**Kick-off: steerable AGV drive wheel with suspension**

A rental firm runs automated pallet trucks in other people's warehouses. Floors are rough, the people around the trucks are careless, and a truck that stands still earns nothing. The firm wants one complete unit that drives, steers and brakes the truck, bolts on by its back, and follows the floor while casters carry the rest of the load. We plan 400 units a year at no more than €3,000 each for parts and assembly.

**Vehicle interface**
- Vertical chassis face with eight M12 screws: two columns 240 mm apart, four rows 80 mm apart, the lowest row 300 mm above a level floor.
- Two Ø10 dowels, 120 mm apart, midway between the middle rows.
- 24 V battery. The motor controllers, fuses and stop circuit are in the vehicle.

**Targets**
- Traction motor 1.5 kW; 1.5 m/s or more; 700 N pull continuously for 45 minutes, 1.8 kN for seconds.
- With power lost, brake by itself with 2.5 kN at the tread.
- Steer at least 90° each way, at 75°/s or faster, also at standstill.
- Suspension travel of 40 mm or more, with 3 to 8 kN on the tyre throughout.
- Survive 12 kN on the wheel from a knock, with the brake on and the wheel at any steering angle.
- At most 720 mm above the floor, 400 mm wide and 440 mm deep from the chassis face; at most 125 kg.
- IP54 for motors and gearbox. Electrical terminals sit behind the vehicle's panels.
- The controller needs wheel speed, motor temperature and, at switch-on, which way straight ahead lies.
- A field fitter changes a worn tread in 20 minutes without draining oil.

The designer's answer:

**What the floor does to the unit**

The hard case is not driving but a knock: 12 kN up through the tyre, the wheel steered across the vehicle and the brake locked. The chassis face is behind the wheel, so every newton also becomes a moment on whatever guides the suspension. I size the structure for that and the drives for the daily work.

**Where to put the motor**

A 1.5 kW, 24 V induction motor with its brake is about 280 mm long. Laid beside the wheel and steered with it, it would sweep a circle of over 600 mm, against a width of 400, and its 78 A leads would twist at every turn. So it stands upright on the steering axis and does not turn. Only the gearbox and wheel swivel under it, within Ø284. No cable crosses the steering joint.

The price is a coupling: steering rolls the wheel by one part in 21.35, or about 8 mm at the tread for a 90° turn. The controller has to correct that.

**Swing arm or slide**

A swing arm is cheap, but with a swivel radius of 142 mm the 440 mm of depth leaves at most some 300 mm of arm between the chassis face and the steering axis. Over 40 mm of travel that tilts the steering axis by atan(40/300) = 8°. I use a vertical slide: two Ø30 rods, 210 mm apart and 178 mm behind the steering axis, fixed to a carrier plate and sliding in two steel blocks on the back plate. The height limit lets me set the PTFE-lined bushes 355 mm apart, centre to centre. They need no grease, and a wiper under each lower bush keeps floor dust out.

In the knock case the wheel load gives 12 kN × 178/355 = 6.0 kN on the upper bushes. The brake's 3.2 kN at the floor adds 2.0 kN. That is 4.0 kN per upper bush, or 8.0 MPa on 25 × 20 mm. Just above its sleeve each rod bends with 4.0 kN × 224 mm = 900 N m, which is 340 MPa in Ø30. That calls for 42CrMo4, chromed for the bushes.

The carrier is S235 plate, 25 mm thick. At the rods' centre line 209 mm of width is left, and 12 kN × 178 mm + 3.2 kN × 316 mm = 3.15 kN m gives about 145 MPa. With 20 mm plate it would be about 225 MPa, at yield.

**Springs and their ends**

Each spring has 8 mm wire, Ø47 outside, 19 working coils and a free length of 288 mm. The rate is 79,000 × 8⁴/(8 × 39³ × 19) = 36 N/mm. Fitted at 246 mm, the pair presses with 3.0 kN, and after 45 mm of stroke with 6.2 kN. The moving parts add about 0.8 kN, so the tyre sees 3.8 to 7.0 kN.

At full stroke the wire carries about 800 MPa, so it is shot-peened silicon-chrome wire. The coils would close at 168 mm and stand at 201 mm. The rod's shoulder meets the spring seat first, and a polyurethane washer behind the seat takes the knock. A second washer, under a cap on the rod's top, ends the rebound and holds the preload while the back plate is off.

**Steering**

A slewing ring has a hole for the motor's nose; a kingpin would stand where the motor is. Thirty-six 10 mm balls run on a Ø180 circle in four-point races. The outer ring carries 140 teeth of module 2 and the gearbox. Both rings are 42CrMo4.

Turning the tyre at standstill takes about 0.8 × 7.0 kN × 15.5 mm = 87 N m, and 150 N m at 12 kN. A 400 W servo gives 1.27 N m at 3,000 rpm. Through a bought 32:1 planetary reducer and a 22-tooth pinion, 204:1 in all, that makes 220 N m at 85% efficiency, and 88°/s. At the 550 N m peak the teeth carry 550/0.14 = 3.9 kN over 20 mm of common face, about 300 MPa at the root of the pinion, which is case-hardened 16MnCr5.

A steel sector on the ring does two jobs. Its ends meet a screw head under the carrier as hard stops at ±114°, and it covers an inductive switch from straight ahead to the stop on one side. The switch's state shows which way straight ahead lies, and the controller counts from the edge. With the switch 30° further round the carrier, the first 30° on its side would read the same as the other side.

Pinion and ring would draw a finger in, and the sector would crush one at the stop screw. A guard of 2 mm steel sheet under the carrier covers all of them, with a floor below the pinion. It runs right round the ring, because the sector would trap a finger against the end of a shorter one. Inside it measures Ø290, which leaves 3 mm to the ring's Ø284, and nothing on the turning gearbox reaches further out. Behind, 3 mm are left to the lower block.

**From motor to tread**

The wheel is Ø230. For 1.5 m/s and 700 N I need a ratio near 21. A worm would do it in one stage, but at 75% efficiency it turns 375 W of the 1.5 kW into heat inside a closed housing, against 120 W at 92%. I take a spur pair 21:73 and a spiral bevel pair 7:43. At 92% that gives 94 N m, 815 N and 1.69 m/s; the motor's peak gives 235 N m, or 2.0 kN.

The spur pair also moves the drive 70.5 mm back from the steering axis, so it passes down behind the wheel. The bevel pinion runs in two 20 mm tapered bearings and the axle in two of 50 mm, each pair set by a spacer and shims. The housing reaches into the hollow wheel, so the outer axle bearing starts in the tread's middle plane and the wheel load hardly overhangs it.

The brake sits on top of the motor, where torque is small. The tread needs 2.5 kN × 0.115/21.35 = 13.5 N m there; a 16 N m spring-applied brake gives 3.0 kN, or 3.2 kN with the gears' losses on its side.

**How it is made, at 400 a year**

The cost aim decides the housing. Milled from solid it would start as a 75 kg block. Sand-cast iron puts metal only where it works, in walls of about 10 mm with ribs and brackets, and it helps the mass limit too. Only seats, passages, faces and holes are machined. The side cover and the wheel core are cast as well.

Back plate, carrier and top cover are laser-cut S235, then milled or turned; the two blocks are milled. The steering guard is rolled and welded from sheet. Shafts are turned and ground. The spur gears and steering pinion are hobbed; the bevel teeth are milled, then case hardened. The motor body is a ribbed 6063 extrusion between two 6061 shields. The tyre is polyurethane, cast onto the core and keyed by six grooves. Servo, reducer, brake, stator, rotor and encoder are bought.

**Leads**

The three phase leads end on brass M6 studs on the motor's side. Brake and encoder leads run down beside a spring to one plug, with a spare loop in the motor encoder's lead. The winding sensor shares that lead. The unit's leads all travel with the carrier, so it is the vehicle's own leads that flex with the suspension.

**Assembly and service**

The gearbox is built first. The bevel pinion goes in through the side opening and up, the axle from the wheel side and the crown gear from the other. The side cover closes the opening; top cover, slewing ring, carrier and motor follow from above, the carrier with the steering guard already screwed under it. Then come rods and springs; an M10 bolt through the carrier draws the top block down on them while the caps go on. The wheel follows, on five M12 bolts and a Ø42 spigot outside the oil seal, with three M8 jacking holes for a core that has rusted on.

**Check against the brief**

- Motor 1.5 kW at 24 V, 1.69 m/s, 815 N continuous and 2.0 kN peak: met by calculation as far as the tyre grips. At full droop 1.8 kN needs a friction of 0.47; to be tested on wet floors, and if the tyre slips there the springs need more preload. Forty-five minutes: the motor is rated for 60; to be tested in the closed vehicle.
- Brake: 3.0 kN against 2.5, met in torque. Grip is the limit: at full droop 2.5 kN on 3.8 kN of tyre load needs a friction of 0.66. Missed there on a wet or dusty floor; to be tested on a dry one. Even at the 8 kN allowed the tyre would need 0.31, so I have the distance at which the truck brakes for people set before release, from stops measured on wet and dusty floors with the power cut; where it cannot see that far, the controller holds it to a lower speed.
- Steering: ±110° usable and 88°/s, met.
- Travel: 45 mm, met; from level that is 22 mm down and 23 mm up. Tyre load 3.8 to 7.0 kN from springs and weight, met at both ends at standstill. Friction in the bushes shifts it by up to some 0.6 kN at a coefficient of 0.1. With 2.0 kN of pull across the vehicle it is about 1.1 kN, which makes 8.1 kN at full stroke: missed there. Softer springs with more preload have to be worked out, then tested when driving.
- 12 kN knock: by the sums above the rods hold with 340 MPa against a yield of some 750 (quenched and tempered), the bushes with 8 against some 250, the carrier with 145 against 225. The bevel teeth are the weak spot, with an estimated 1,900 MPa on the flanks under the brake, where case-hardened steel endures some 1,500 for life. Their strength in rare knocks, the slewing ring, axle bearings, screws and welds are not worked out here. That must be done before release, and the case as a whole is to be tested.
- Chassis face: eight M12 threads in columns 240 mm and rows 80 mm apart, the lowest at 300 mm when level, and two Ø10 dowel holes 120 mm apart midway between the middle rows; met.
- Size: 650 mm above the floor at both ends of travel, 357 mm wide over the carrier's side pin, 394 mm deep; met. Mass: about 118 kg, estimated, against 125; met by estimate, to be confirmed when castings and bought units are weighed. If they are heavy, the back plate must lose metal.
- IP54: lip seals at the axle, the motor shaft and the motor's nose, and an O-ring or sealant at the gearbox covers; to be tested. The joints between the motor's body, shields and brake have no seal in the model yet and need one. The terminal studs stay bare, and the steering teeth, though guarded against fingers, are open to dust from below.
- Wheel speed and temperature: met, by encoder and winding sensor. Direction of straight ahead at switch-on: met, but for some 3° about straight ahead. The switch may act up to half its Ø12 early or late, which is 2.6° at its radius of 133 mm; its state still leads to the edge, whose offset is stored when the truck is set up. A vehicle lead that hangs from the nearest terminal stud passes 24 mm from the switch's axis.
- Tread change: no oil is opened, met; 20 minutes to be tested.
- €3,000: not costed; quotes for 400 a year have to settle it. The cast housing, plate parts and bought drives serve it.

There is no damper, and the tyre load nearly doubles over the stroke. Both come with a simple slide. Whether the wheel bounces below 3 kN on rough floors stays open: I have to work it out for the truck's speed, and add a damper if it does.

design.py (build123d, millimetres) builds the pieces and their assembly, and ends with product, the parts list, where each made piece names the folder of its shop programs. Its other words: bodies: what moves as one, the first standing still; joins: how the copies of a body hold; joints: a tree, each at 0 in the pose drawn; stops: copies that meet at the end of a range; couples: gears, screws, belts and cables; springs: their two ends; cables: drawn only; order: each copy with the way it comes from, and how far; show: about six seconds of the product at work; stands: false if it is held, hung or bolted down; mounted: what a wall, door or bench holds; part_of: the larger machine; in_place: wound, tied or threaded where it sits; carries: the load of its use; yearly: how many are made in a year; spec: the ratings, loads, sizes and flows of such a product; drives: what moves each axis; unit: two parts of one bought reducer or screw. Part 1 of 3:

FILE: design.py
"""Steerable vertical AGV drive wheel, 1.5 kW, on a sprung back plate."""
from functools import cache
from math import acos, asin, atan, atan2, cos, degrees, hypot, log, pi, radians, sin, tan

from build123d import *


# ---------------------------------------------------------------- fits and threads
RUN = 0.05  # running clearance, off the shaft
SLIP, SPIGOT_PLAY = 0.03, 0.1  # keyed seats and small spigots, and large spigots, off the shaft; a dowel's slot is wider by the first
TIGHT, SHRINK = 0.04, 0.2  # press fits, on the shaft; the stator is shrunk in, and stays tight when the aluminium is hot
K5, G5, P7 = 0.01, 0.01, 0.03  # bearing seats: on the shaft, off the shaft under a cone that a nut sets, and off the bore of a tapered bearing's cup
PITCH = {3: 0.5, 4: 0.7, 5: 0.8, 6: 1, 8: 1.25, 10: 1.5, 12: 1.75}
CLEAR = {3: 3.4, 4: 4.5, 5: 5.5, 6: 6.6, 8: 9, 10: 11, 12: 13.5}
SUNK_HEAD = {6: 13.44, 8: 17.92, 10: 22.4}  # ISO 10642
KEYS = {5: (5, 3, 2.3), 6: (6, 3.5, 2.8), 10: (8, 5, 3.3)}  # DIN 6885 by width: height, depth in the shaft and in the hub
DOWEL, PIN_SPRING = 8, 0.2  # a spring pin is 0.5 over size, and is drawn this much into its hole
SLOT_ROOM, PILOT_UNDER = 2, 0.5  # the second dowel of a pair only clocks the piece, in a slot that points at the first: its spare length, and its pilot hole's undersize

# ---------------------------------------------------------------- back plate and suspension
ROD_X, ROD_Y, ROD_Z = 105, 178, 180  # the right rod and spring mirror the left
ROD_D, ROD_TOP_D, ROD_THREAD = 30, 25, 20
STROKE = 45
PLATE_W, PLATE_H, PLATE_T, PLATE_Z = 300, 412, 20, 236
BLOCK_L, BLOCK_H, BLOCK_FRONT, BLOCK_BACK, BLOCK_CORNER = 296, 50, 28, 27, 8
LOWER_Z, TOP_Z = 240, 600
PLATE_Y = ROD_Y + BLOCK_BACK + PLATE_T  # the chassis face
BLOCK_SCREWS, BLOCK_DOWELS, BLOCK_THREAD, DOWEL_DEPTH = (-136, -49, 49, 136), (-74, 74), 19, 15
BLOCK_ROWS = [z + BLOCK_H / 2 - PLATE_Z for z in (LOWER_Z, TOP_Z)]
PLATE_CBORE = (18, 11)
FRONT_HOLES, FRONT_THREAD, FRONT_SINK = (-66, -32, 32, 66), 14, 1
CHASSIS_HOLES = [(x, y) for x in (-120, 120) for y in (86, 166, 246, 326)]  # eight M12 for the vehicle
CHASSIS_DOWELS, CHASSIS_DEPTH = [(-60, 206), (60, 206)], 12
UPPER_BUSH, LOWER_BUSH, WIPER = (ROD_TOP_D, 28, 20), (ROD_D, 34, 40), (ROD_D, 40, 7)  # PTFE-lined bushes ISO 3547, and a wiper toward the floor
BUSH_PLAY, BUSH_SUNK = 0.05, 2  # of a bush's bore as pressed in, and how far it stands behind its lead-in
STOP_WASHER = (26, 42, 7)  # polyurethane; in the top block one takes the bump above the spring's seat, and one the rebound under the rod's cap
RECESS_D, SEAT_T, CAP_D, CAP_T = 48, 4, 44, 8
SEAT_DEPTH, CAP_DEPTH, ROD_L = SEAT_T + STOP_WASHER[2], CAP_T + STOP_WASHER[2], TOP_Z + BLOCK_H - CAP_T - ROD_Z
SLEEVE_D, SLEEVE_SHANK, SLEEVE_ABOVE, SLEEVE_BELOW = 48, 40, 25, 6
WELD_GROOVE = 3  # in the sleeve's shoulder and the carrier's underside
SPRING_D, SPRING_WIRE, SPRING_COILS, SPRING_FREE = 47, 8, 19, 288

# ---------------------------------------------------------------- carrier
CARRIER_Z, CARRIER_T, CARRIER_R, CARRIER_BACK, CARRIER_CORNER = 304, 25, 150, 203, 15
CARRIER_TOP = CARRIER_Z + CARRIER_T
CARRIER_BORE = 176
LUG_R, LUG_T, LUG_STEP, STEER_AT = 44, 15, 143, -45
CARRIER_SCREWS = (112, 6, 0)  # radius, count, first angle
SWITCH_R, SWITCH_AT, SWITCH_FACE = 133, 149, 303  # over the stop cam's end when the wheel points straight ahead
STOP_R, STOP_AT, STOP_HEAD = 131, 267, 18
NIPPLE_R, NIPPLE_AT, NIPPLE_CLEAR = 98, 90, 10
SIDE_PIN_Y, SIDE_PIN_D, SIDE_PIN_L, SIDE_PIN_DEPTH = 148, 12, 60, 22
SPRING_Z = CARRIER_TOP + SLEEVE_ABOVE
SPRING_L = TOP_Z - SPRING_Z
CROSS_PIN_Z = CARRIER_TOP + 13

# ---------------------------------------------------------------- slewing ring and steering
RING_MODULE, RING_TEETH, STEER_TEETH, RING_BACKLASH = 2, 140, 22, 0.12  # the ring's teeth are induction hardened, like its raceway
STEER_CENTRES = RING_MODULE * (RING_TEETH + STEER_TEETH) / 2
RING_Z, RING_T, RING_RECESS = 268, 22, 5
BALL_D, BALL_R, BALL_Z, BALLS, RACE_GAP = 10, 90, 282, 36, 1
RACE_R, RACE_PLAY = 0.53 * BALL_D, 0.02  # gothic arches that touch the balls at 45 degrees
RACE_SHIFT = (RACE_R - BALL_D / 2 - RACE_PLAY) * cos(radians(45))  # of each arc's centre, both ways
FILLER_D, FILLER_AT, SPACER_D, SPACER_L = 12, 90, 9.4, 5.4
FILLER_ENDS, FILLER_PIN_R, FILLER_PIN = (68.5, 88.5), 80, (4, 20)  # from the steering axis; a dowel holds the plug
FILLER_PUNCH, FILLER_THREAD = 3.8, 6  # a punch drives the dowel out, and an M4 draws the plug
BALL_STEP = 9.99  # degrees; the row is closed up, and its slack lets the last ball in
INNER_Z, INNER_BORE, INNER_FLANGE_D, INNER_FLANGE_T, INNER_SPIGOT = 274, 136, 242, 13, 3
INNER_H = CARRIER_Z + INNER_SPIGOT - INNER_Z
RING_SCREWS, RING_CBORE, ACCESS_D = (106, 12, 15), (14, 8), 15
LIP_R, LIP_W, LIP_DEPTH, LIP_RISE = 118.5, 3, 2, 1.5
STEER_RANGE, STEER_STOP = 110, 114
CAM_RADII, CAM_T, CAM_AT, CAM_NOTCH = (122.5, 136), 12, STOP_AT - 180, 3  # a sector on the ring gear; its ends reach to 3 degrees before the stop screw's axis
CAM_HOLES_R, CAM_SCREWS, CAM_DOWELS, CAM_CBORE, CAM_THREAD, CAM_DOWEL = 129, (-54, -18, 18, 54), (-36, 36), (9.5, 5.2), 11, (6, 20)
STEER_PINION_Z, STEER_FACE, STEER_HUB_D, STEER_HUB_L = 270, 27, 36, 6
END_WASHER_D, SHAFT_WASHER_D, END_WASHER_T = 28, 20, 5
STEER_GUARD_Z, STEER_GUARD_T, STEER_GUARD_R, STEER_GUARD_POCKET = 264, 2, 145, 27  # lower edge, sheet, and inner radius round the ring gear and round the pinion
STEER_GUARD_EAR, STEER_GUARD_THREAD = (10, 13), 10
REDUCER_RATIO = 32
REDUCER_Z = CARRIER_Z + LUG_T
REDUCER_D, REDUCER_FLANGE, REDUCER_RING, REDUCER_NECK, REDUCER_SQUARE = 80, 14, 60, 14, 25
REDUCER_H = REDUCER_FLANGE + REDUCER_RING + REDUCER_NECK + REDUCER_SQUARE
REDUCER_SPIGOT, REDUCER_SCREWS, REDUCER_SHAFT = 60, (35, 4, 0), 20  # output face of an 80 mm planetary reducer
REDUCER_PASS, REDUCER_CBORE, KEY_HOLE_D = 52, (11, 6.5), 7
SERVO_Z = REDUCER_Z + REDUCER_H
SERVO_W, SERVO_FLANGE, SERVO_L, SERVO_CAP_D, SERVO_H = 80, 8, 80, 66, 120
SERVO_SPIGOT, SERVO_SCREWS, SERVO_SHAFT = 70, (45, 4, 45), 19  # face of an 80 mm servo
SERVO_BOXES = [(30, 31, 60, 52), (28, 20, 111, 41)]  # power and encoder box: width, height, middle, face
BOX_SCREWS = [(i * (w / 2 - 3.5), -face, z + j * (h / 2 - 3.5)) for w, h, z, face in SERVO_BOXES for i in (-1, 1) for j in (-1, 1)]
BOX_SCREWS += [(20, -SERVO_W / 2, SERVO_FLANGE / 2)]  # the earth screw in the flange
BOX_LID, SERVO_FLUTES, SERVO_TIES = 3, (-22.5, -17.5, 17.5, 22.5), (39, 4, -55)
HOOD_SCREW_AT, HOOD_SCREW_Z = 230, 92  # holds the encoder's hood
CLAMP_HOLE_D, CLAMP_HOLE_Z = 12, REDUCER_H - REDUCER_SQUARE + 9

# ---------------------------------------------------------------- wheel and axle (along their own z, outward from the tread's middle)
WHEEL_D, WHEEL_W, TREAD_W, CORE_D = 230, 75, 62, 188
AXLE_Z = WHEEL_D / 2
DISC_IN, DISC_OUT, DISC_D, DISC_FOOT = 30, 44, 116, 152
RIM_GROOVES, RIM_GROOVE = (6, 18, 30), (4, 1)  # to each side, and their width and depth; they key the tyre
WHEEL_SPIGOT, WHEEL_BOLTS, JACK_AT = 42, (37, 5, 0), (-36, 36, 180)
FLANGE_D, FLANGE_T, SEAL_LAND, AXLE_D, AXLE_END = 104, 17, 60, 35, 85.5
AXLE_BEARING, PINION_BEARING = (50, 80, 20), (20, 42, 15)  # ISO 355: 32010 and 32004
AXLE_CUP_SEAT, PINION_CUP_SEAT = AXLE_BEARING[1] - P7, PINION_BEARING[1] - P7
AXLE_SHOULDER, SHIM_T = 8, 0.2  # on each shaft one shim sets the bearings' preload and one the bevel mesh
AXLE_KEY, AXLE_KEY_AT = (10, 45), -56
AXLE_SCREWS, AXLE_THREAD, AXLE_CENTRE = (9, 3, 60), 16, 10

# ---------------------------------------------------------------- gears (heights from the axle)
SPUR_MODULE, MOTOR_TEETH, SPUR_TEETH, SPUR_BACKLASH = 1.5, 21, 73, 0.1
OFFSET = SPUR_MODULE * (MOTOR_TEETH + SPUR_TEETH) / 2  # from the steering axis to the bevel pinion
BEVEL_MODULE, BEVEL_TEETH, CROWN_TEETH = 3, 7, 43  # a spiral pair, milled and polished where a gear shop would generate and lap it
SPIRAL, BEVEL_PRESSURE, ROOT_ROUND = 35, 25, 0.4  # the spiral angle, the transverse pressure angle, and the height of the round root in modules
BEVEL_FORM = {BEVEL_TEETH: (1.15, 0.75, 1.95), CROWN_TEETH: (0.4, 1.35, 1.12)}  # addendum, dedendum and thickness, in modules
HAND, CROWNING = {BEVEL_TEETH: -1, CROWN_TEETH: 1}, {BEVEL_TEETH: 0.03, CROWN_TEETH: 0}  # the left-hand pinion's flanks fall away toward toe and heel
CONE_DISTANCE = BEVEL_MODULE * hypot(BEVEL_TEETH, CROWN_TEETH) / 2
TOE, HEEL = 47, 64
MID_FACE, GAP_ENDS = (TOE + CONE_DISTANCE) / 2, (TOE - 3, CONE_DISTANCE + 1.5)
LOWER_SEAT, PINION_SHOULDER = 71, 14
UPPER_SEAT = LOWER_SEAT + PINION_BEARING[2] + PINION_SHOULDER
SPUR_Z = UPPER_SEAT + PINION_BEARING[2]
SPUR_HUB_L, SPUR_FACE, SPUR_NUT_Z, SPUR_KEY = 13, 17, 22, (6, 18)
CROWN_D, CROWN_BACK, CROWN_WEB, CROWN_WEB_R, CROWN_RECESS = 130, 22.5, 13, 35, 7
CROWN_HUB = OFFSET - AXLE_BEARING[2] - AXLE_SHOULDER
WHEEL_AT = 90 + 23 * 360 / CROWN_TEETH  # a gap of the crown gear stands under the pinion
MOTOR_PINION_Z, MOTOR_PINION_FACE, MOTOR_PINION_L, MOTOR_PINION_RECESS = AXLE_Z + SPUR_Z + SPUR_HUB_L, 18, 27, 8

# ---------------------------------------------------------------- housing (heights from the axle) and covers
HOUSING_TOP, COLUMN_R, COLUMN_FRONT, COLUMN_BACK, COLUMN_TOP = 147, 80, 42.5, 97, 144
BAND_R, BAND_FRONT, BAND_BACK = 85, 60, 86
BOWL_ROWS = [(92, 68, 48, 92), (102, 72, 45, 100), (110, 75, 41, 114), (116, 76, 34, 129), (120, 77, 16, 136),
             (121.5, 77, -18, 138), (125, 77, -50, 138), (130, 77, -72, 138), (136, 77, -84, 138), (142, 77, -90, 138)]  # height, half width, front, back
RIM_ROWS = [(136, 74, -70, 130), (139.5, 94, -95, 140), (HOUSING_TOP, 95, -97, 140)]
GUSSET_FOOT, GUSSET_KNEE, GUSSET_FRONT, GUSSET_CORNER, ARCH_R = (COLUMN_FRONT, 100), (2, 117), -24, 40, 120  # the brackets over the wheel
LOBE_BOSS = 10
SNOUT_Y, SNOUT_R, SNOUT_ROOT_R, SNOUT_RIBS = -10, 48.5, 52, 6
CHAMBER_R, CHAMBER_FRONT, CHAMBER_BACK = 69, 49, 93
AXLE_SEAL, AXLE_PASS, PINION_PASS = (SEAL_LAND, 85, 8), 72, 36
CUP_MOUTH = (PINION_CUP_SEAT + 2, CHAMBER_R - 6, LOWER_SEAT + 1)  # leads the pinion's lower cup in: diameter, from and to
PAN_FLOOR, PAN_R, PAN_NOSE_R, PAN_CORNER, DUCT_X, DUCT_D = 126, 60, 23, 3, 45, 26
SIDE_Y, SIDE_R, SIDE_BORE, SIDE_T, SIDE_SPIGOT, SIDE_SCREWS, SIDE_THREAD = 102, 81, 134, 6, 7, (75, 8, 22.5), 12
FILL_X, FILL_Z, FILL_BOSS, PLUG_PITCH = 96, 136.5, 10, 1.5  # oil up to the filler hole wets the spur teeth by two modules
BREATHER_AT = (0, 57)  # over the oil; it vents into the slewing ring, whose lip lifts outward
DRAIN_AT, DRAIN_R, DRAIN_BOSS, PLUG_THREAD = 232, 92, 12, 14
COVER_Z = AXLE_Z + HOUSING_TOP
COVER_D, COVER_T, LOBE_T, LOBE_W, LOBE_R = 232, 11, 5.8, 150, 141
NOSE_SEAL, NOSE_PASS = (60, 72, 8), 64
COVER_SCREWS = [(side * x, y) for x, y in ((30, -36), (54, 14), (69, 56)) for side in (-1, 1)]
LOBE_SCREWS, COVER_DOWELS, COVER_THREAD, COVER_DOWEL_DEPTH = [(-60, 111), (60, 111)], [(-63, 35), (63, 35)], 16.5, 10

# ---------------------------------------------------------------- traction motor and brake
MOTOR_AT = 160  # the way its terminals face
MOTOR_Z = CARRIER_Z + INNER_SPIGOT
MOTOR_SCREWS, MOTOR_THREAD, MOTOR_FLANGE_D, MOTOR_FLANGE_T = (79.5, 4, 45), 12, 174, 10
BODY_Z, BODY_L, BODY_R, RIB_R, RIBS = CARRIER_TOP, 180, 64, 68, 48
PAD_W, PAD_GROOVE_W, PAD_FLOOR = 70, 44, 66
TIE_BOLTS, TIE_SEAT, TIE_NOTCH, TIE_THREAD = (67, 4, 45), 17, 13, 14
STATOR_D, STATOR_BORE, STACK_Z, STACK_L, BODY_STEP_D, SPIGOT_L = 120, 70, 359, 120, 118, 4
SHIELD_Z, SHIELD_D, SHIELD_H, BOSS_W, BOSS_X = BODY_Z + BODY_L, 143, 24, 62, 80
SHIELD_ROOM, SHIELD_HUB_Z = (34, 50, 17), 3.7  # inner and outer radius and height of the hollow
LOWER_BEARING, UPPER_BEARING, SHAFT_SEAL = (25, 52, 15), (20, 47, 14), (25, 40, 7)  # 6205 and 6204
LOWER_BEARING_Z, UPPER_BEARING_Z, SHAFT_SEAL_Z, NOSE_Z, WAVE_GAP = 285, 513, 272, 264, 1.5
CLIP_Z, CLIP_GROOVE = LOWER_BEARING_Z + LOWER_BEARING[2], (55, 2.15)  # for a circlip DIN 472, 52 x 2
SHAFT_Z, SHAFT_END_D, ROTOR_SEAT, POLE_SEAT, SHAFT_KEY = 252, 15, 30, 26, (5, 16)
BRAKE_Z = SHIELD_Z + SHIELD_H
BRAKE_D, BRAKE_H, BRAKE_LEAD_Z, BRAKE_SCREWS, BRAKE_THREAD = 130, 55, 38, (56, 3, 60), 12
BRAKE_PLATE, BRAKE_DISC, BRAKE_MAGNET, BRAKE_GAP, BRAKE_HEAD = 5, 14, 23, 0.3, 46
BRAKE_HUB_Z, BRAKE_HUB_L, BRAKE_SPRINGS = BRAKE_Z + 2, 20, (24, 6, 0)
SHAFT_L = BRAKE_HUB_Z + BRAKE_HUB_L - 1 - SHAFT_Z
SHAFT_KEYS, SHAFT_THREAD = (9, SHAFT_L - 9.5), 12
ENCODER_T, ENCODER_SCREWS, ENCODER_THREAD = 8, (29.5, 2, 90), 8
POLE_D, ENCODER_BORE = 48, 49  # the encoder passes over the upper bearing
WINDING_HEAD, SENSOR_R, SENSOR_AT, SENSOR = 22, 46, -50, (4, 12, 2.5)  # the temperature sensor lies on the upper winding head
SENSOR_LOOP, SENSOR_LOOP_Z, SENSOR_PLUG_AT = (48, 38.5, 80), 504, 24  # its lead's radius out and back and its reach, and its plug on the encoder, in degrees from the sensor
GLAND_Y, GLAND_Z, GLAND_THREAD = -8, 11, 10
EARTH_Y, EARTH_THREAD = 20, 10
GROMMET_Z, GROMMET_SLOT, LEAD_PITCH = 494, (36, 14), 11
TERMINAL_Z, TERMINAL_H, TERMINAL_T, TERMINAL_SCREW, TERMINAL_THREAD, TERMINAL_CBORE = 438, 24, 14, 30, 8, (8, 4.5)
STUDS, STUD_POCKET, STUD_CORNER, STUD_SLEEVE = (-17, 0, 17), (49, 10.2, 6), 3.5, 9
LUG_LEAN, LUG_REACH = 20, 44
BUNDLE_AT, BUNDLE_D, TIE_W, TIE_T = (-92, 78, 496), 9, 2.5, 1  # where the brake's and the encoder's leads are tied
HANK_AT, HANK_R, HANK_TURNS, HANK_STEP = (-146, 56, 354), 16, 3, (-1.4, 1.2)  # the home switch's spare lead, and how it moves on in a quarter turn

ON_Z0 = (Align.CENTER, Align.CENTER, Align.MIN)
UNDER_Z0 = (Align.CENTER, Align.CENTER, Align.MAX)
X, Y, Z = Vector(1, 0, 0), Vector(0, 1, 0), Vector(0, 0, 1)
DOWNWARD, TO_FRONT, TO_BACK, TO_RIGHT = Rot(180, 0, 0), Rot(90, 0, 0), Rot(-90, 0, 0), Rot(0, 90, 0)


# ================================================================ sketches and features
def polar(radius, angle):
    return radius * cos(radians(angle)), radius * sin(radians(angle))


def circle_of(pattern, turn=0):
    """The places of a bolt circle (radius, count, first angle)."""
    radius, count, first = pattern
    return [polar(radius, first + turn + k * 360 / count) for k in range(count)]


def on_face(normal, points):
    """Places on a face that looks along normal."""
    return Locations(*[Plane(origin=p, z_dir=normal).location for p in points])


def at_height(z, points):
    return [(x, y, z) for x, y in points]


def corners(profile):
    """(radius, z) round a turned section that is given as (diameter, z) or (diameter, z, chamfer)."""
    points, out = [Vector(p[0] / 2, p[1]) for p in profile], []
    for k, p in enumerate(points):
        if len(profile[k]) == 2:
            out.append(p)
        else:
            out += [p + (points[j % len(points)] - p).normalized() * profile[k][2] for j in (k - 1, k + 1)]
    return [(p.X, p.Y) for p in out]


def half_section(profile):
    return Face(Wire.make_polygon([(r, 0, z) for r, z in corners(profile)]))


def ring_profile(bore, outside, length, edge=0):
    profile = [(bore, 0), (outside, 0), (outside, length), (bore, length)]
    return [(*p, edge) if edge and p[0] else p for p in profile]


def sunk_washer(screw, outside, thickness):
    """Under a countersunk screw that is set with threadlocker."""
    head, hole = SUNK_HEAD[screw], CLEAR[screw]
    return [(hole, 0), (outside, 0, 0.3), (outside, thickness, 1), (head, thickness), (hole, thickness - (head - hole) / 2)]


def turned(profile):
    with BuildPart() as piece:
        revolve(half_section(profile), Axis.Z)
    return piece.part


def bore(d, depth, lead_in=0):
    """A hole down from each current place."""
    Cylinder(d / 2, depth, align=UNDER_Z0, mode=Mode.SUBTRACT)
    if lead_in:
        Cone(d / 2, d / 2 + lead_in, lead_in, align=UNDER_Z0, mode=Mode.SUBTRACT)


def tap_drill(d, pitch=None):
    return round(d - (pitch or PITCH[d]) + 0.01, 1)


def tapped(d, depth, pitch=None):
    """A blind tapped hole, drilled two pitches deeper."""
    bore(d, depth)
    bore(tap_drill(d, pitch), depth + 2 * (pitch or PITCH[d]))


def keyseat(shaft_d, key, z):
    """For a DIN 6885 key on the +x side of a shaft."""
    width, length = key
    seat = Plane((shaft_d / 2 - KEYS[width][1], 0, z), x_dir=Z, z_dir=X) * Face(Wire(slot_edges(length, width)))
    extrude(seat, width, dir=X, mode=Mode.SUBTRACT)


def slot_edges(length, width):
    a, r = (length - width) / 2, width / 2
    return [Edge.make_line((-a, -r), (a, -r)), Edge.make_three_point_arc((a, -r), (a + r, 0), (a, r)),
            Edge.make_line((a, r), (-a, r)), Edge.make_three_point_arc((-a, r), (-a - r, 0), (-a, -r))]


def slot_round(d):
    """The outline of the slot for a dowel, along x."""
    return Wire(slot_edges(d + SLOT_ROOM, d + SLIP))


def dowel_slot(d, depth, lead_in):
    """Down from each current place."""
    sections = [Pos(0, 0, z) * Face(slot_round(size)) for z, size in ((0, d + 2 * lead_in), (-lead_in, d), (-depth, d))]
    add(loft(sections, ruled=True, mode=Mode.PRIVATE), mode=Mode.SUBTRACT)


def keyway(bore_d, width):
    """Through a hub, on the +x side of its bore."""
    Box(bore_d / 2 + KEYS[width][2], width, 200, align=(Align.MIN, Align.CENTER, Align.CENTER), mode=Mode.SUBTRACT)


def gear_outline(module, teeth, backlash):
    """Involute teeth of 20 degrees; one stands on +x."""
    pitch = module * teeth / 2
    base, root, tip = pitch * cos(radians(20)), pitch - 1.25 * module, pitch + module
    involute = lambda r: tan(a := acos(min(base / r, 1))) - a
    half = lambda r: degrees((pi * module / 2 - backlash) / (2 * pitch) + involute(pitch) - involute(r))
    foot, edges = max(base, root), []
    flank = (foot, pitch, tip)
    for k in range(teeth):
        mid, step = k * 360 / teeth, 360 / teeth
        for side in (-1, 1):
            edges.append(Edge.make_three_point_arc(*[polar(r, mid + side * half(r)) for r in flank]))
            if foot > root:
                edges.append(Edge.make_line(*[polar(r, mid + side * half(r)) for r in (root, foot)]))
        edges.append(Edge.make_three_point_arc(*[polar(tip, mid + a) for a in (-half(tip), 0, half(tip))]))
        edges.append(Edge.make_three_point_arc(*[polar(root, mid + a) for a in (half(root), step / 2, step - half(root))]))
    return Face(Wire(edges))


def bevel_cones(teeth):
    """Pitch, tip and root cone of one of the bevel pair, in radians from its axis."""
    pitch = atan2(teeth, BEVEL_TEETH + CROWN_TEETH - teeth)
    addendum, dedendum, _ = (v * BEVEL_MODULE / CONE_DISTANCE for v in BEVEL_FORM[teeth])
    return pitch, pitch + atan(addendum), pitch - atan(dedendum)


def spiral_turn(teeth, distance):
    """How far the teeth have wound about the axis at that distance from the apex, in radians from mid-face."""
    return HAND[teeth] * tan(radians(SPIRAL)) * log(distance / MID_FACE) / sin(bevel_cones(teeth)[0])


def bevel_point(teeth, side, cone, distance):
    """On a flank (side 1 or -1) or in the middle (0) of the gap that crosses +x at mid-face: a spherical involute."""
    pitch = bevel_cones(teeth)[0]
    base = asin(sin(pitch) * cos(radians(BEVEL_PRESSURE)))
    involute = lambda c: (s := acos(min(cos(c) / cos(base), 1))) / sin(base) - atan(tan(s) / sin(base))
    relief = CROWNING[teeth] * ((distance - MID_FACE) / (MID_FACE - TOE)) ** 2 / (distance * sin(pitch))
    turn = spiral_turn(teeth, distance) + side * ((pi - BEVEL_FORM[teeth][2]) / teeth + involute(cone) - involute(pitch) + relief)
    return Vector(sin(cone) * cos(turn), sin(cone) * sin(turn), cos(cone)) * distance


def bevel_foot(teeth):
    """The cone on which the flanks run into the round root."""
    return bevel_cones(teeth)[2] + ROOT_ROUND * BEVEL_MODULE / CONE_DISTANCE


def bevel_gap(teeth, distance):
    """The section of one tooth gap, square to the pitch line at that distance from the apex."""
    pitch, tip, root = bevel_cones(teeth)
    line, foot, over = bevel_point(teeth, 0, pitch, distance) / distance, bevel_foot(teeth), tip + 0.003

    def at(side, cone):
        reach = distance
        for _ in range(8):  # along the spiral into the section's plane
            reach *= distance / bevel_point(teeth, side, cone, reach).dot(line)
        return bevel_point(teeth, side, cone, reach)
    left, right = ([at(side, foot + (over - foot) * k / 8) for k in range(9)] for side in (1, -1))
    crest, knots = at(0, over + 0.012), list(range(9))
    return Face(Wire([Edge.make_spline(left, parameters=knots), Edge.make_line(left[-1], crest), Edge.make_line(crest, right[-1]),
                      Edge.make_spline(right[::-1], parameters=knots), Edge.make_three_point_arc(right[0], at(0, root), left[0])]))


def bevel_gap_solid(teeth):
    first, last = GAP_ENDS
    with BuildPart() as gap:
        loft([bevel_gap(teeth, first + (last - first) * k / 8) for k in range(9)])
    return gap.part


def race_section(z):
    """Four arcs, one for each point of contact."""
    tip = (RACE_R ** 2 - RACE_SHIFT ** 2) ** 0.5 - RACE_SHIFT
    at = lambda reach, angle: Vector(BALL_R + polar(reach, angle)[0], 0, z + polar(reach, angle)[1])
    return Face(Wire([Edge.make_three_point_arc(at(tip, a), at(BALL_D / 2 + RACE_PLAY, a + 45), at(tip, a + 90)) for a in range(0, 360, 90)]))


# ================================================================ back plate and suspension
def make_back_plate():
    """Lies on its chassis face."""
    with BuildPart() as plate:
        with BuildSketch():
            with Locations((0, PLATE_H / 2)):
                RectangleRounded(PLATE_W, PLATE_H, 3)
        extrude(amount=PLATE_T)
        with on_face(-Z, [(x, y, 0) for x in BLOCK_SCREWS for y in BLOCK_ROWS]):
            bore(CLEAR[10], PLATE_T)
            bore(*PLATE_CBORE)
        with Locations(*[(BLOCK_DOWELS[0], y, PLATE_T) for y in BLOCK_ROWS]):
            bore(DOWEL, PLATE_T, lead_in=1)
        with Locations(*[(BLOCK_DOWELS[1], y, PLATE_T) for y in BLOCK_ROWS]):
            bore(DOWEL - PILOT_UNDER, PLATE_T)
            dowel_slot(DOWEL, DOWEL_DEPTH + 1, lead_in=1)
        with on_face(-Z, at_height(0, CHASSIS_HOLES)):
            tapped(12, CHASSIS_DEPTH)
        with on_face(-Z, at_height(0, CHASSIS_DOWELS)):
            bore(10, CHASSIS_DEPTH)
    return plate.part


def block_outline():
    with BuildSketch() as outline:
        with Locations((0, (BLOCK_BACK - BLOCK_FRONT) / 2)):
            Rectangle(BLOCK_L, BLOCK_FRONT + BLOCK_BACK)
        fillet(outline.vertices().group_by(Axis.Y)[0], BLOCK_CORNER)
    return outline.sketch


def block_fixings():
    with on_face(Y, [(x, BLOCK_BACK, BLOCK_H / 2) for x in BLOCK_SCREWS]):
        tapped(10, BLOCK_THREAD)
    with on_face(Y, [(x, BLOCK_BACK, BLOCK_H / 2) for x in BLOCK_DOWELS]):
        bore(DOWEL, DOWEL_DEPTH + 1)


def make_top_block():
    with BuildPart() as block:
        extrude(block_outline(), BLOCK_H)
        with on_face(-Z, [(x, 0, 0) for x in (-ROD_X, ROD_X)]):
            bore(RECESS_D, SEAT_DEPTH, lead_in=0.5)
        with on_face(-Z, [(x, 0, SEAT_DEPTH) for x in (-ROD_X, ROD_X)]):
            bore(UPPER_BUSH[1], BLOCK_H, lead_in=1)
        with Locations((-ROD_X, 0, BLOCK_H), (ROD_X, 0, BLOCK_H)):
            bore(RECESS_D, CAP_DEPTH, lead_in=0.5)
        with on_face(-Z, [(0, 0, 0)]):
            tapped(10, FRONT_THREAD)  # a draw bolt through the carrier pulls the block down on the springs while the rods' caps go on or off
        with on_face(-Y, [(x, -BLOCK_FRONT, BLOCK_H / 2) for x in FRONT_HOLES]):
            tapped(10, FRONT_THREAD)
            bore(10, FRONT_SINK, lead_in=FRONT_SINK)
        block_fixings()
    return block.part


def make_lower_block():
    with BuildPart() as block:
        extrude(block_outline(), BLOCK_H)
        with Locations((-ROD_X, 0, BLOCK_H), (ROD_X, 0, BLOCK_H)):
            bore(LOWER_BUSH[1], BLOCK_H, lead_in=1)
        with on_face(-Z, [(x, 0, 0) for x in (-ROD_X, ROD_X)]):
            bore(*WIPER[1:], lead_in=0.5)
        block_fixings()
    return block.part


SPRING_SEAT = ring_profile(ROD_TOP_D + 0.6, RECESS_D - 0.4, SEAT_T, 0.3)
ROD_CAP = sunk_washer(10, CAP_D, CAP_T)


def make_spring_seat():
    """The spring bears on its rim, and at the end of the stroke the rod's shoulder round its bore."""
    with BuildPart() as seat:
        revolve(half_section(SPRING_SEAT), Axis.Z)
    return seat.part


def make_rod_cap():
    """Ends the rebound, and holds the springs' preload when the back plate is off."""
    with BuildPart() as cap:
        revolve(half_section(ROD_CAP), Axis.Z)
    return cap.part


ROD_SHOULDER = TOP_Z - STROKE - ROD_Z  # meets the spring's seat before the coils close
ROD = [(0, 0), (ROD_D - RUN, 0, 1), (ROD_D - RUN, ROD_SHOULDER, 0.3), (ROD_TOP_D - RUN, ROD_SHOULDER), (ROD_TOP_D - RUN, ROD_L, 1), (0, ROD_L)]


def make_guide_rod():
    with BuildPart() as rod:
        revolve(half_section(ROD), Axis.Z)
        with Locations((0, 0, ROD_L)):
            tapped(10, ROD_THREAD)
        with on_face(X, [(ROD_D / 2, 0, CROSS_PIN_Z - ROD_Z)]):
            bore(DOWEL, ROD_D)
    return rod.part


def sleeve_profile(bore_d):
    top = CARRIER_T + SLEEVE_ABOVE
    return [(bore_d, -SLEEVE_BELOW, 1), (SLEEVE_SHANK - 0.1, -SLEEVE_BELOW, 0.5), (SLEEVE_SHANK - 0.1, CARRIER_T), (SLEEVE_D, CARRIER_T, WELD_GROOVE), (SLEEVE_D, top, 0.5), (bore_d, top, 1)]


def make_rod_sleeve():
    with BuildPart() as sleeve:
        revolve(half_section(sleeve_profile(ROD_D)), Axis.Z)
        with on_face(X, [(SLEEVE_D / 2, 0, CROSS_PIN_Z - CARRIER_Z)]):
            bore(DOWEL, SLEEVE_D)
    return sleeve.part


def make_spring():
    with BuildPart() as spring:
        revolve(half_section(ring_profile(SPRING_D - 2 * SPRING_WIRE, SPRING_D, SPRING_L)), Axis.Z)
    return spring.part


# ================================================================ carrier
STEER_XY = polar(STEER_CENTRES, STEER_AT)
KEY_HOLE_AT = polar(STEER_CENTRES - REDUCER_SCREWS[0], STEER_AT)
REDUCER_HOLES = [(STEER_XY[0] + x, STEER_XY[1] + y) for x, y in circle_of(REDUCER_SCREWS, STEER_AT)]
GUARD_EARS = [Rot(0, 0, a) * Pos(155, 0) for a in (45, 135)] + [Pos(*STEER_XY) * Rot(0, 0, a) * Pos(37, 0) for a in (0, -90)]  # two behind the ring, two between the reducer's screws
GUARD_HOLES = [(ear.position.X, ear.position.Y) for ear in GUARD_EARS]


def carrier_outline():
    with BuildSketch() as outline:
        Rectangle(2 * CARRIER_R, CARRIER_BACK, align=(Align.CENTER, Align.MIN))
        fillet(outline.vertices().group_by(Axis.Y)[-1], CARRIER_CORNER)
        Circle(CARRIER_R)
        with Locations(Rot(0, 0, STEER_AT) * Pos(STEER_CENTRES / 2, 0)):
            SlotCenterToCenter(STEER_CENTRES, 2 * LUG_R)
    return outline.sketch


def make_carrier_plate():
    with BuildPart() as plate:
        extrude(carrier_outline(), CARRIER_T)
        with BuildSketch(Plane.XY.offset(LUG_T)):  # the reducer's seat
            with Locations(Rot(0, 0, STEER_AT) * Pos(LUG_STEP, 0)):
                Rectangle(2 * LUG_R, 3 * LUG_R, align=(Align.MIN, Align.CENTER))
            with Locations(STEER_XY):
                Circle(REDUCER_D / 2 + 1)
        extrude(amount=CARRIER_T, mode=Mode.SUBTRACT)
        with Locations((*STEER_XY, LUG_T)):
            bore(REDUCER_SPIGOT, 4, lead_in=0.5)
            bore(REDUCER_PASS, LUG_T)
        with on_face(-Z, at_height(0, REDUCER_HOLES)):
            bore(CLEAR[6], LUG_T)
            bore(*REDUCER_CBORE)
        with on_face(-Z, [(0, 0, 0)]):
            bore(CARRIER_BORE, CARRIER_T, lead_in=0.5)
        with Locations((-ROD_X, ROD_Y, CARRIER_T), (ROD_X, ROD_Y, CARRIER_T)):
            bore(SLEEVE_SHANK, CARRIER_T, lead_in=0.3)
        with on_face(-Z, [(x, ROD_Y, 0) for x in (-ROD_X, ROD_X)]):
            bore(SLEEVE_SHANK, WELD_GROOVE, lead_in=WELD_GROOVE)
        with Locations((0, ROD_Y, CARRIER_T)):
            bore(CLEAR[10], CARRIER_T)  # for the springs' draw bolt
        with Locations(*at_height(CARRIER_T, circle_of(CARRIER_SCREWS))):
            bore(CLEAR[10], CARRIER_T)
        with Locations(*at_height(CARRIER_T, [polar(SWITCH_R, SWITCH_AT), polar(STOP_R, STOP_AT)])):
            bore(12, CARRIER_T)  # M12 x 1 for the switch, M12 for the stop
        with Locations((*polar(NIPPLE_R, NIPPLE_AT), CARRIER_T)):
            bore(NIPPLE_CLEAR, CARRIER_T)
        with on_face(-X, [(-CARRIER_R, SIDE_PIN_Y, CARRIER_T / 2)]):
            bore(SIDE_PIN_D, SIDE_PIN_DEPTH)
        with on_face(-Z, at_height(0, GUARD_HOLES)):
            tapped(5, STEER_GUARD_THREAD)
    return plate.part


# ================================================================ slewing ring
RACE_INNER_D, RACE_OUTER_D = 2 * (BALL_R - RACE_GAP), 2 * (BALL_R + RACE_GAP)
INNER_SEAT = CARRIER_Z - INNER_Z
INNER_RING = [(INNER_BORE, 0, 1), (RACE_INNER_D, 0, 0.5), (RACE_INNER_D, INNER_SEAT - INNER_FLANGE_T), (INNER_FLANGE_D, INNER_SEAT - INNER_FLANGE_T, 0.5),
              (INNER_FLANGE_D, INNER_SEAT, 0.5), (CARRIER_BORE - RUN, INNER_SEAT), (CARRIER_BORE - RUN, INNER_H, 0.5), (INNER_BORE, INNER_H, 1)]
RING_D = RING_MODULE * (RING_TEETH + 2)
RING_GEAR = [(COVER_D, 0, 0.5), (RING_D, 0), (RING_D, RING_T), (RACE_OUTER_D, RING_T, 0.5), (RACE_OUTER_D, RING_RECESS, 0.5), (COVER_D, RING_RECESS)]
FILLER_PLUG = [(0, FILLER_ENDS[0]), *[(FILLER_D - SLIP, r, 0.3) for r in FILLER_ENDS], (0, FILLER_ENDS[1])]


def make_inner_ring():
    with BuildPart() as ring:
        revolve(half_section(INNER_RING), Axis.Z)
        revolve(race_section(BALL_Z - INNER_Z), Axis.Z, mode=Mode.SUBTRACT)
        with Locations(*at_height(INNER_SEAT, circle_of(CARRIER_SCREWS))):
            bore(10, INNER_FLANGE_T)
        with Locations(*at_height(INNER_SEAT, circle_of(RING_SCREWS))):
            bore(ACCESS_D, INNER_FLANGE_T)  # the ring gear's screws are driven through these
        with Locations((*polar(NIPPLE_R, NIPPLE_AT), INNER_SEAT)):
            bore(6, INNER_FLANGE_T)
        with Locations(*at_height(INNER_H, circle_of(MOTOR_SCREWS, MOTOR_AT))):
            tapped(8, MOTOR_THREAD)
        with on_face(polar(1, FILLER_AT), [(*polar(BALL_R, FILLER_AT), BALL_Z - INNER_Z)]):
            bore(FILLER_D, BALL_R - INNER_BORE / 2 + 1)
        with on_face(-Z, [(*polar(FILLER_PIN_R, FILLER_AT), 0)]):
            bore(FILLER_PIN[0], FILLER_PIN[1] + 1)
            bore(FILLER_PUNCH, INNER_H)
    return ring.part


def make_filler_plug():
    """Its x axis is the steering axis. It is pinned in the inner ring while the race is ground through both."""
    with BuildPart() as plug:
        revolve(half_section(FILLER_PLUG), Axis.Z)
        revolve(Rot(0, -90, 0) * race_section(0), Axis.X, mode=Mode.SUBTRACT)
        with on_face(X, [(FILLER_D / 2, 0, FILLER_PIN_R)]):
            bore(FILLER_PIN[0], FILLER_D)
        with on_face(-Z, [(0, 0, FILLER_ENDS[0])]):
            tapped(4, FILLER_THREAD)
    return plug.part


def cam_holes(angles, z):
    return [(*polar(CAM_HOLES_R, CAM_AT + a), z) for a in angles]


def cam_outline():
    reach = 180 - STEER_STOP
    with BuildSketch() as outline:
        Circle(CAM_RADII[1])
        Circle(CAM_RADII[0], mode=Mode.SUBTRACT)
        Polygon((0, 0), *[polar(RING_D, CAM_AT + k * (reach - CAM_NOTCH)) for k in (-1, 0, 1)], align=None, mode=Mode.INTERSECT)
        with Locations(*[polar(STOP_R, CAM_AT + side * reach) for side in (-1, 1)]):
            Circle(STOP_HEAD / 2, mode=Mode.SUBTRACT)
    return outline.sketch


def make_stop_cam():
    with BuildPart() as cam:
        extrude(cam_outline(), CAM_T, dir=Z)
        with Locations(*cam_holes(CAM_SCREWS, CAM_T)):
            bore(CLEAR[5], CAM_T)
            bore(*CAM_CBORE)
        dowel_at, slot_at = cam_holes(CAM_DOWELS, 0)
        with Locations(Pos(dowel_at) * DOWNWARD):
            bore(CAM_DOWEL[0], CAM_T, lead_in=0.5)
        with Locations(Pos(slot_at) * Rot(0, 0, CAM_AT + 90) * DOWNWARD):
            dowel_slot(CAM_DOWEL[0], CAM_T, lead_in=0.5)
    return cam.part


def make_ring_gear():
    with BuildPart() as ring:
        extrude(gear_outline(RING_MODULE, RING_TEETH, RING_BACKLASH), RING_T, dir=Z)
        revolve(half_section([(0, 0), (COVER_D + 1, 0), (COVER_D, 0.5), (COVER_D, RING_RECESS), (RACE_OUTER_D + 1, RING_RECESS), (RACE_OUTER_D, RING_RECESS + 0.5),
                              (RACE_OUTER_D, RING_T - 0.5), (RACE_OUTER_D + 1, RING_T), (0, RING_T)]), Axis.Z, mode=Mode.SUBTRACT)
        revolve(race_section(BALL_Z - RING_Z), Axis.Z, mode=Mode.SUBTRACT)
        with BuildSketch(Plane.XY.offset(RING_T)):
            Circle(LIP_R + LIP_W / 2)
            Circle(LIP_R - LIP_W / 2, mode=Mode.SUBTRACT)
        extrude(amount=-LIP_DEPTH, mode=Mode.SUBTRACT)
        with Locations(*at_height(RING_T, circle_of(RING_SCREWS))):
            bore(CLEAR[8], RING_T)
            bore(*RING_CBORE)
        with Locations(*cam_holes(CAM_SCREWS, RING_T)):
            tapped(5, CAM_THREAD)
        with Locations(*cam_holes(CAM_DOWELS, RING_T)):
            bore(CAM_DOWEL[0], CAM_DOWEL[1] / 2)
        with Locations((*KEY_HOLE_AT, RING_T)):
            bore(KEY_HOLE_D, RING_T)  # for the key of the reducer's inner screw
    return ring.part


STEER_PINION_L = STEER_FACE + STEER_HUB_L
STEER_PINION = [(END_WASHER_D + 0.5, 0, 0.5), (RING_MODULE * (STEER_TEETH + 2), 0), (RING_MODULE * (STEER_TEETH + 2), STEER_FACE),
                (STEER_HUB_D, STEER_FACE), (STEER_HUB_D, STEER_PINION_L, 0.5), (REDUCER_SHAFT, STEER_PINION_L, 0.5), (REDUCER_SHAFT, END_WASHER_T), (END_WASHER_D + 0.5, END_WASHER_T)]
END_WASHER, SHAFT_WASHER = (sunk_washer(6, d, END_WASHER_T) for d in (END_WASHER_D, SHAFT_WASHER_D))


def cut_teeth(module, teeth, backlash, z, face):
    """Takes the gaps out of a turned blank."""
    gaps = Face(Wire.make_circle(module * (teeth + 4) / 2), [gear_outline(module, teeth, backlash).outer_wire()])
    extrude(Pos(0, 0, z) * gaps, face, dir=Z, mode=Mode.SUBTRACT)


def make_steering_pinion():
    with BuildPart() as pinion:
        revolve(half_section(STEER_PINION), Axis.Z)
        cut_teeth(RING_MODULE, STEER_TEETH, RING_BACKLASH, 0, STEER_FACE)
        keyway(REDUCER_SHAFT, 6)
    return pinion.part


def make_end_washer():
    with BuildPart() as washer:
        revolve(half_section(END_WASHER), Axis.Z)
    return washer.part


def pinion_slot(radius):
    """From the steering axis to round the steering pinion."""
    with BuildSketch() as outline:
        with Locations(Rot(0, 0, STEER_AT) * Pos(STEER_CENTRES / 2, 0)):
            SlotCenterToCenter(STEER_CENTRES, 2 * radius)
    return outline.sketch


def make_steering_guard():
    """A hoop round the ring gear, with a floored pocket for the pinion; welded from sheet."""
    height = CARRIER_Z - STEER_GUARD_Z
    with BuildPart() as guard:
        Cylinder(STEER_GUARD_R + STEER_GUARD_T, height, align=ON_Z0)
        extrude(pinion_slot(STEER_GUARD_POCKET + STEER_GUARD_T), height)
        with BuildSketch(Plane.XY.offset(height - STEER_GUARD_T)):
            with Locations(*[ear * Pos(-STEER_GUARD_EAR[0] / 2, 0) for ear in GUARD_EARS]):
                SlotCenterToCenter(*STEER_GUARD_EAR)
        extrude(amount=STEER_GUARD_T)
        Cylinder(STEER_GUARD_R, height, align=ON_Z0, mode=Mode.SUBTRACT)
        extrude(Pos(0, 0, STEER_GUARD_T) * pinion_slot(STEER_GUARD_POCKET), height, mode=Mode.SUBTRACT)
        with on_face(-Z, at_height(height - STEER_GUARD_T, GUARD_HOLES)):
            bore(CLEAR[5], STEER_GUARD_T)
    return guard.part


# ================================================================ gearbox
def column_outline(radius):
    """Round under the axle and straight above it, in the parting plane; it looks toward the wheel."""
    with BuildSketch(Plane.XZ.offset(-OFFSET)) as outline:
        Circle(radius)
        Rectangle(2 * radius, COLUMN_TOP, align=(Align.CENTER, Align.MIN))
    return outline.sketch


def column(radius, front, back, edge):
    with BuildPart() as body:
        extrude(column_outline(radius), OFFSET - front, taper=2)
        extrude(column_outline(radius), OFFSET - back, taper=2)
        ends = body.edges().group_by(Axis.Y)
        fillet([e for e in ends[0] + ends[-1] if e.center().Z < COLUMN_TOP - 10], edge)
    return body.part


def head_section(z, half, front, back):
    """Two half ellipses that meet at the parting."""
    halves = []
    for reach in (front - OFFSET, back - OFFSET):
        turns = [k * pi / 8 for k in range(9)]
        points = [Vector(half * cos(t), OFFSET + reach * sin(t), z) for t in turns]
        ways = [Vector(-half * sin(t), reach * cos(t), 0) for t in turns]
        halves.append(Edge.make_spline(points, ways, parameters=turns, scale=False))
    return Face(Wire(halves))


def pan_outline():
    lean = degrees(asin((PAN_R - PAN_NOSE_R) / OFFSET))
    (x0, y0), (x1, y1) = polar(PAN_NOSE_R, -lean), polar(PAN_R, -lean)
    y1 += OFFSET
    return Wire([Edge.make_line((x0, y0), (x1, y1)), Edge.make_three_point_arc((x1, y1), (0, OFFSET + PAN_R), (-x1, y1)),
                 Edge.make_line((-x1, y1), (-x0, y0)), Edge.make_three_point_arc((-x0, y0), (0, -PAN_NOSE_R), (x0, y0))])


def pan_room(floor, top):
    """The room of the spur pair: its wall is cored, and its floor is milled in the set-up of the pinion's bearing seats."""
    with BuildPart() as room:
        extrude(Pos(0, 0, floor) * Face(pan_outline()), top - floor, dir=Z)
        fillet(room.edges().group_by(Axis.Z)[0], PAN_CORNER)
    return room.part


def gussets():
    """The column's sides run forward under the rim; the wheel's arch parts them."""
    half, top = COLUMN_R - 0.5, RIM_ROWS[1][0] + 2
    with BuildPart() as body:
        with BuildSketch(Plane.XY.offset(top)) as plan:
            Polygon((-half, OFFSET), (3 - half, GUSSET_FRONT), (half - 3, GUSSET_FRONT), (half, OFFSET), align=None)
            fillet(plan.vertices().group_by(Axis.Y)[0], GUSSET_CORNER)
        extrude(amount=-top)
        with BuildSketch(Plane.YZ):
            Polygon((OFFSET, top), (GUSSET_FRONT - 1, top), (GUSSET_FRONT - 1, GUSSET_KNEE[1] + 6), GUSSET_KNEE, GUSSET_FOOT, (OFFSET, GUSSET_FOOT[1] - 12), align=None)
        extrude(amount=COLUMN_R, both=True, mode=Mode.INTERSECT)
        revolve(about_axle([(0, GUSSET_FRONT - 1), (2 * ARCH_R + 3, GUSSET_FRONT - 1), (2 * ARCH_R, TREAD_W / 2 + 3), (2 * ARCH_R - 40, COLUMN_FRONT + 1), (0, COLUMN_FRONT + 1)]), Axis.Y, mode=Mode.SUBTRACT)
    return body.part


def lobe_boss(x, y):
    """Round a screw of the top cover; it runs out toward the parting."""
    def section(z, end):
        r = LOBE_BOSS
        return Face(Wire([Edge.make_line((x - r - 1, OFFSET, z), (x + r + 1, OFFSET, z)), Edge.make_line((x + r + 1, OFFSET, z), (x + r, end, z)),
                          Edge.make_three_point_arc((x + r, end, z), (x, end + r, z), (x - r, end, z)), Edge.make_line((x - r, end, z), (x - r - 1, OFFSET, z))]))
    with BuildPart() as boss:
        loft([section(110, OFFSET + 10), section(123, y - 1), section(COLUMN_TOP - 1, y - 1)], ruled=True)
    return boss.part


def about_axle(profile):
    """A half section (diameter, y) that is revolved about the axle."""
    return Face(Wire.make_polygon([(r, y, 0) for r, y in corners(profile)]))


def rib_section(y, reach, width, angle):
    return Rot(0, angle, 0) * Face(Wire.make_polygon([(SNOUT_R - 6, y, -width / 2), (reach, y, -width / 2), (reach, y, width / 2), (SNOUT_R - 6, y, width / 2)]))


DRAIN_WAY = Vector(cos(radians(DRAIN_AT)), 0, sin(radians(DRAIN_AT)))
DRAIN_FACE, FILL_FACE = DRAIN_WAY * DRAIN_R + Y * OFFSET, Vector(FILL_X, OFFSET, FILL_Z)


@cache
def housing_skin():
    with BuildPart() as skin:
        add(column(COLUMN_R, COLUMN_FRONT, COLUMN_BACK, 6))
        add(column(BAND_R, BAND_FRONT, BAND_BACK, 4))
        loft([head_section(*row) for row in BOWL_ROWS])
        loft([head_section(*row) for row in RIM_ROWS], ruled=True)
        add([gussets(), *[lobe_boss(*at) for at in LOBE_SCREWS]])
        revolve(about_axle([(0, SNOUT_Y), (2 * SNOUT_R, SNOUT_Y), (2 * SNOUT_ROOT_R, COLUMN_FRONT, 4), (2 * SNOUT_ROOT_R + 10, COLUMN_FRONT),
                            (2 * SNOUT_ROOT_R + 10, OFFSET), (0, OFFSET)]), Axis.Y)
        for k in range(SNOUT_RIBS):
            loft([rib_section(COLUMN_FRONT + 1, COLUMN_R - 10, 10, k * 360 / SNOUT_RIBS + 30), rib_section(2, SNOUT_R, 7, k * 360 / SNOUT_RIBS + 30)])
        revolve(about_axle([(0, OFFSET), (2 * SIDE_R + 2, OFFSET), (2 * SIDE_R, SIDE_Y), (0, SIDE_Y)]), Axis.Y)
        with on_face(X, [FILL_FACE]):
            Cylinder(FILL_BOSS, FILL_X - COLUMN_R, align=UNDER_Z0)
        with on_face(DRAIN_WAY, [DRAIN_FACE]):
            Cone(DRAIN_BOSS + 2, DRAIN_BOSS, 18, align=UNDER_Z0)
    return skin.part


def chamber_and_ducts():
    """The cored rooms that stay as cast."""
    with BuildPart() as room:
        with on_face(Y, [(0, CHAMBER_BACK, 0)]):
            Cylinder(CHAMBER_R, CHAMBER_BACK - CHAMBER_FRONT, align=UNDER_Z0)
        fillet(room.edges().filter_by(GeomType.CIRCLE), 4)
        with Locations((-DUCT_X, OFFSET, 0), (DUCT_X, OFFSET, 0)):
            Cylinder(DUCT_D / 2, PAN_FLOOR + 5, align=ON_Z0)
    return room.part


AXLE_SEATS = (AXLE_BEARING[2], AXLE_BEARING[2] + AXLE_SHOULDER)

def make_gearbox_housing():
    """Its origin is where the axle crosses the steering axis."""
    with BuildPart() as housing:
        add(housing_skin())
        add(chamber_and_ducts(), mode=Mode.SUBTRACT)
        add(pan_room(PAN_FLOOR, HOUSING_TOP + 1), mode=Mode.SUBTRACT)
        with on_face(-Y, [(0, SNOUT_Y, 0)]):  # the axle's seal and bearings
            bore(AXLE_SEAL[1], AXLE_SEAL[2], lead_in=1)
            bore(AXLE_CUP_SEAT, AXLE_SEATS[0] - SNOUT_Y)
            bore(AXLE_PASS, OFFSET - SNOUT_Y)
        with on_face(Y, [(0, CHAMBER_FRONT, 0)]):
            bore(AXLE_CUP_SEAT, CHAMBER_FRONT - AXLE_SEATS[1], lead_in=1)
        with on_face(Y, [(0, SIDE_Y, 0)]):
            bore(SIDE_BORE, SIDE_Y - CHAMBER_BACK + 1, lead_in=1)
        with Locations((0, OFFSET, PAN_FLOOR)):  # the bevel pinion's bearings
            bore(PINION_CUP_SEAT, PAN_FLOOR - UPPER_SEAT, lead_in=1)
            bore(PINION_PASS, PAN_FLOOR - TOE)
        with on_face(-Z, [(0, OFFSET, CUP_MOUTH[2])]):
            bore(PINION_CUP_SEAT, UPPER_SEAT - PINION_SHOULDER - CUP_MOUTH[2], lead_in=1)
        with Locations((0, OFFSET, CUP_MOUTH[2])):
            bore(CUP_MOUTH[0], CUP_MOUTH[2] - CUP_MOUTH[1])
        with Locations(*at_height(HOUSING_TOP, COVER_SCREWS + LOBE_SCREWS)):
            tapped(8, COVER_THREAD)
        with Locations(*at_height(HOUSING_TOP, COVER_DOWELS)):
            bore(DOWEL, COVER_DOWEL_DEPTH)
        with on_face(Y, [(x, SIDE_Y, z) for x, z in circle_of(SIDE_SCREWS)]):
            tapped(6, SIDE_THREAD)
        with on_face(X, [FILL_FACE]):
            bore(12, PLUG_THREAD)
            bore(tap_drill(12, PLUG_PITCH), FILL_X - PAN_R + 2)
        with on_face(DRAIN_WAY, [DRAIN_FACE]):
            bore(12, PLUG_THREAD)
            bore(tap_drill(12, PLUG_PITCH), DRAIN_R - CHAMBER_R + 2)
    return housing.part


def cover_outline():
    with BuildSketch() as outline:
        Circle(LOBE_R)
        Rectangle(LOBE_W, LOBE_R + 1, align=(Align.CENTER, Align.MIN), mode=Mode.INTERSECT)
        fillet(outline.vertices().group_by(Axis.Y)[-1], 12)
        Circle((COVER_D - SPIGOT_PLAY) / 2)
        fillet(outline.vertices().filter_by(lambda v: 0 < v.Y < COVER_D / 2 - 20), 12)
    return outline.sketch


def make_top_cover():
    with BuildPart() as cover:
        extrude(cover_outline(), LOBE_T)
        Cylinder((COVER_D - SPIGOT_PLAY) / 2, COVER_T, align=ON_Z0)
        with Locations((0, 0, COVER_T)):
            bore(NOSE_SEAL[1], NOSE_SEAL[2], lead_in=0.5)
            bore(NOSE_PASS, COVER_T)
        with Locations(*at_height(COVER_T, COVER_SCREWS), *at_height(LOBE_T, LOBE_SCREWS)):
            bore(CLEAR[8], COVER_T, lead_in=(SUNK_HEAD[8] - CLEAR[8]) / 2)
        with Locations(*at_height(COVER_T, circle_of(RING_SCREWS))):
            bore(8, COVER_T)  # M8 for the ring gear
        with Locations(Pos(*COVER_DOWELS[0]) * DOWNWARD):
            bore(DOWEL, COVER_T, lead_in=0.5)
        with Locations(Pos(*COVER_DOWELS[1]) * DOWNWARD):
            dowel_slot(DOWEL, COVER_T, lead_in=0.5)
        with Locations((*BREATHER_AT, COVER_T)):
            bore(10, COVER_T)  # M10 x 1
    return cover.part


O_RING_Z, O_RING_GROOVE = -3.5, (SIDE_BORE - 3.2, 2.8)  # for an O-ring 130 x 2
SIDE_COVER = [(0, 3), (58, 3, 2.5), (64, -SIDE_SPIGOT), (SIDE_BORE - RUN, -SIDE_SPIGOT, 0.7), (SIDE_BORE - RUN, 0), (2 * SIDE_R, 0, 0.5),
              (2 * SIDE_R, SIDE_T, 0.5), (86, SIDE_T), (76, SIDE_T + 4), (0, SIDE_T + 4)]


def make_side_cover():
    with BuildPart() as cover:
        revolve(half_section(SIDE_COVER), Axis.Z)
        revolve(Pos(0, 0, O_RING_Z - O_RING_GROOVE[1] / 2) * half_section(ring_profile(O_RING_GROOVE[0], SIDE_BORE, O_RING_GROOVE[1])), Axis.Z, mode=Mode.SUBTRACT)
        with Locations(*at_height(SIDE_T, circle_of(SIDE_SCREWS))):
            bore(CLEAR[6], SIDE_T)
    return cover.part


MOTOR_PINION_D, SPUR_D = SPUR_MODULE * (MOTOR_TEETH + 2), SPUR_MODULE * (SPUR_TEETH + 2)
MOTOR_PINION = [(20.5, 0, 0.3), (MOTOR_PINION_D, 0), (MOTOR_PINION_D, MOTOR_PINION_FACE), (26, MOTOR_PINION_FACE), (26, MOTOR_PINION_L, 0.5),
                (SHAFT_END_D, MOTOR_PINION_L, 0.5), (SHAFT_END_D, MOTOR_PINION_RECESS), (20.5, MOTOR_PINION_RECESS)]
SPUR_L = SPUR_HUB_L + SPUR_FACE
SPUR_GEAR = [(PINION_BEARING[0], 0, 0.5), (32, 0, 0.5), (32, SPUR_HUB_L - 2), (36, SPUR_HUB_L), (SPUR_D, SPUR_HUB_L), (SPUR_D, SPUR_L),
             (92, SPUR_L), (84, SPUR_NUT_Z), (PINION_BEARING[0], SPUR_NUT_Z, 0.5)]
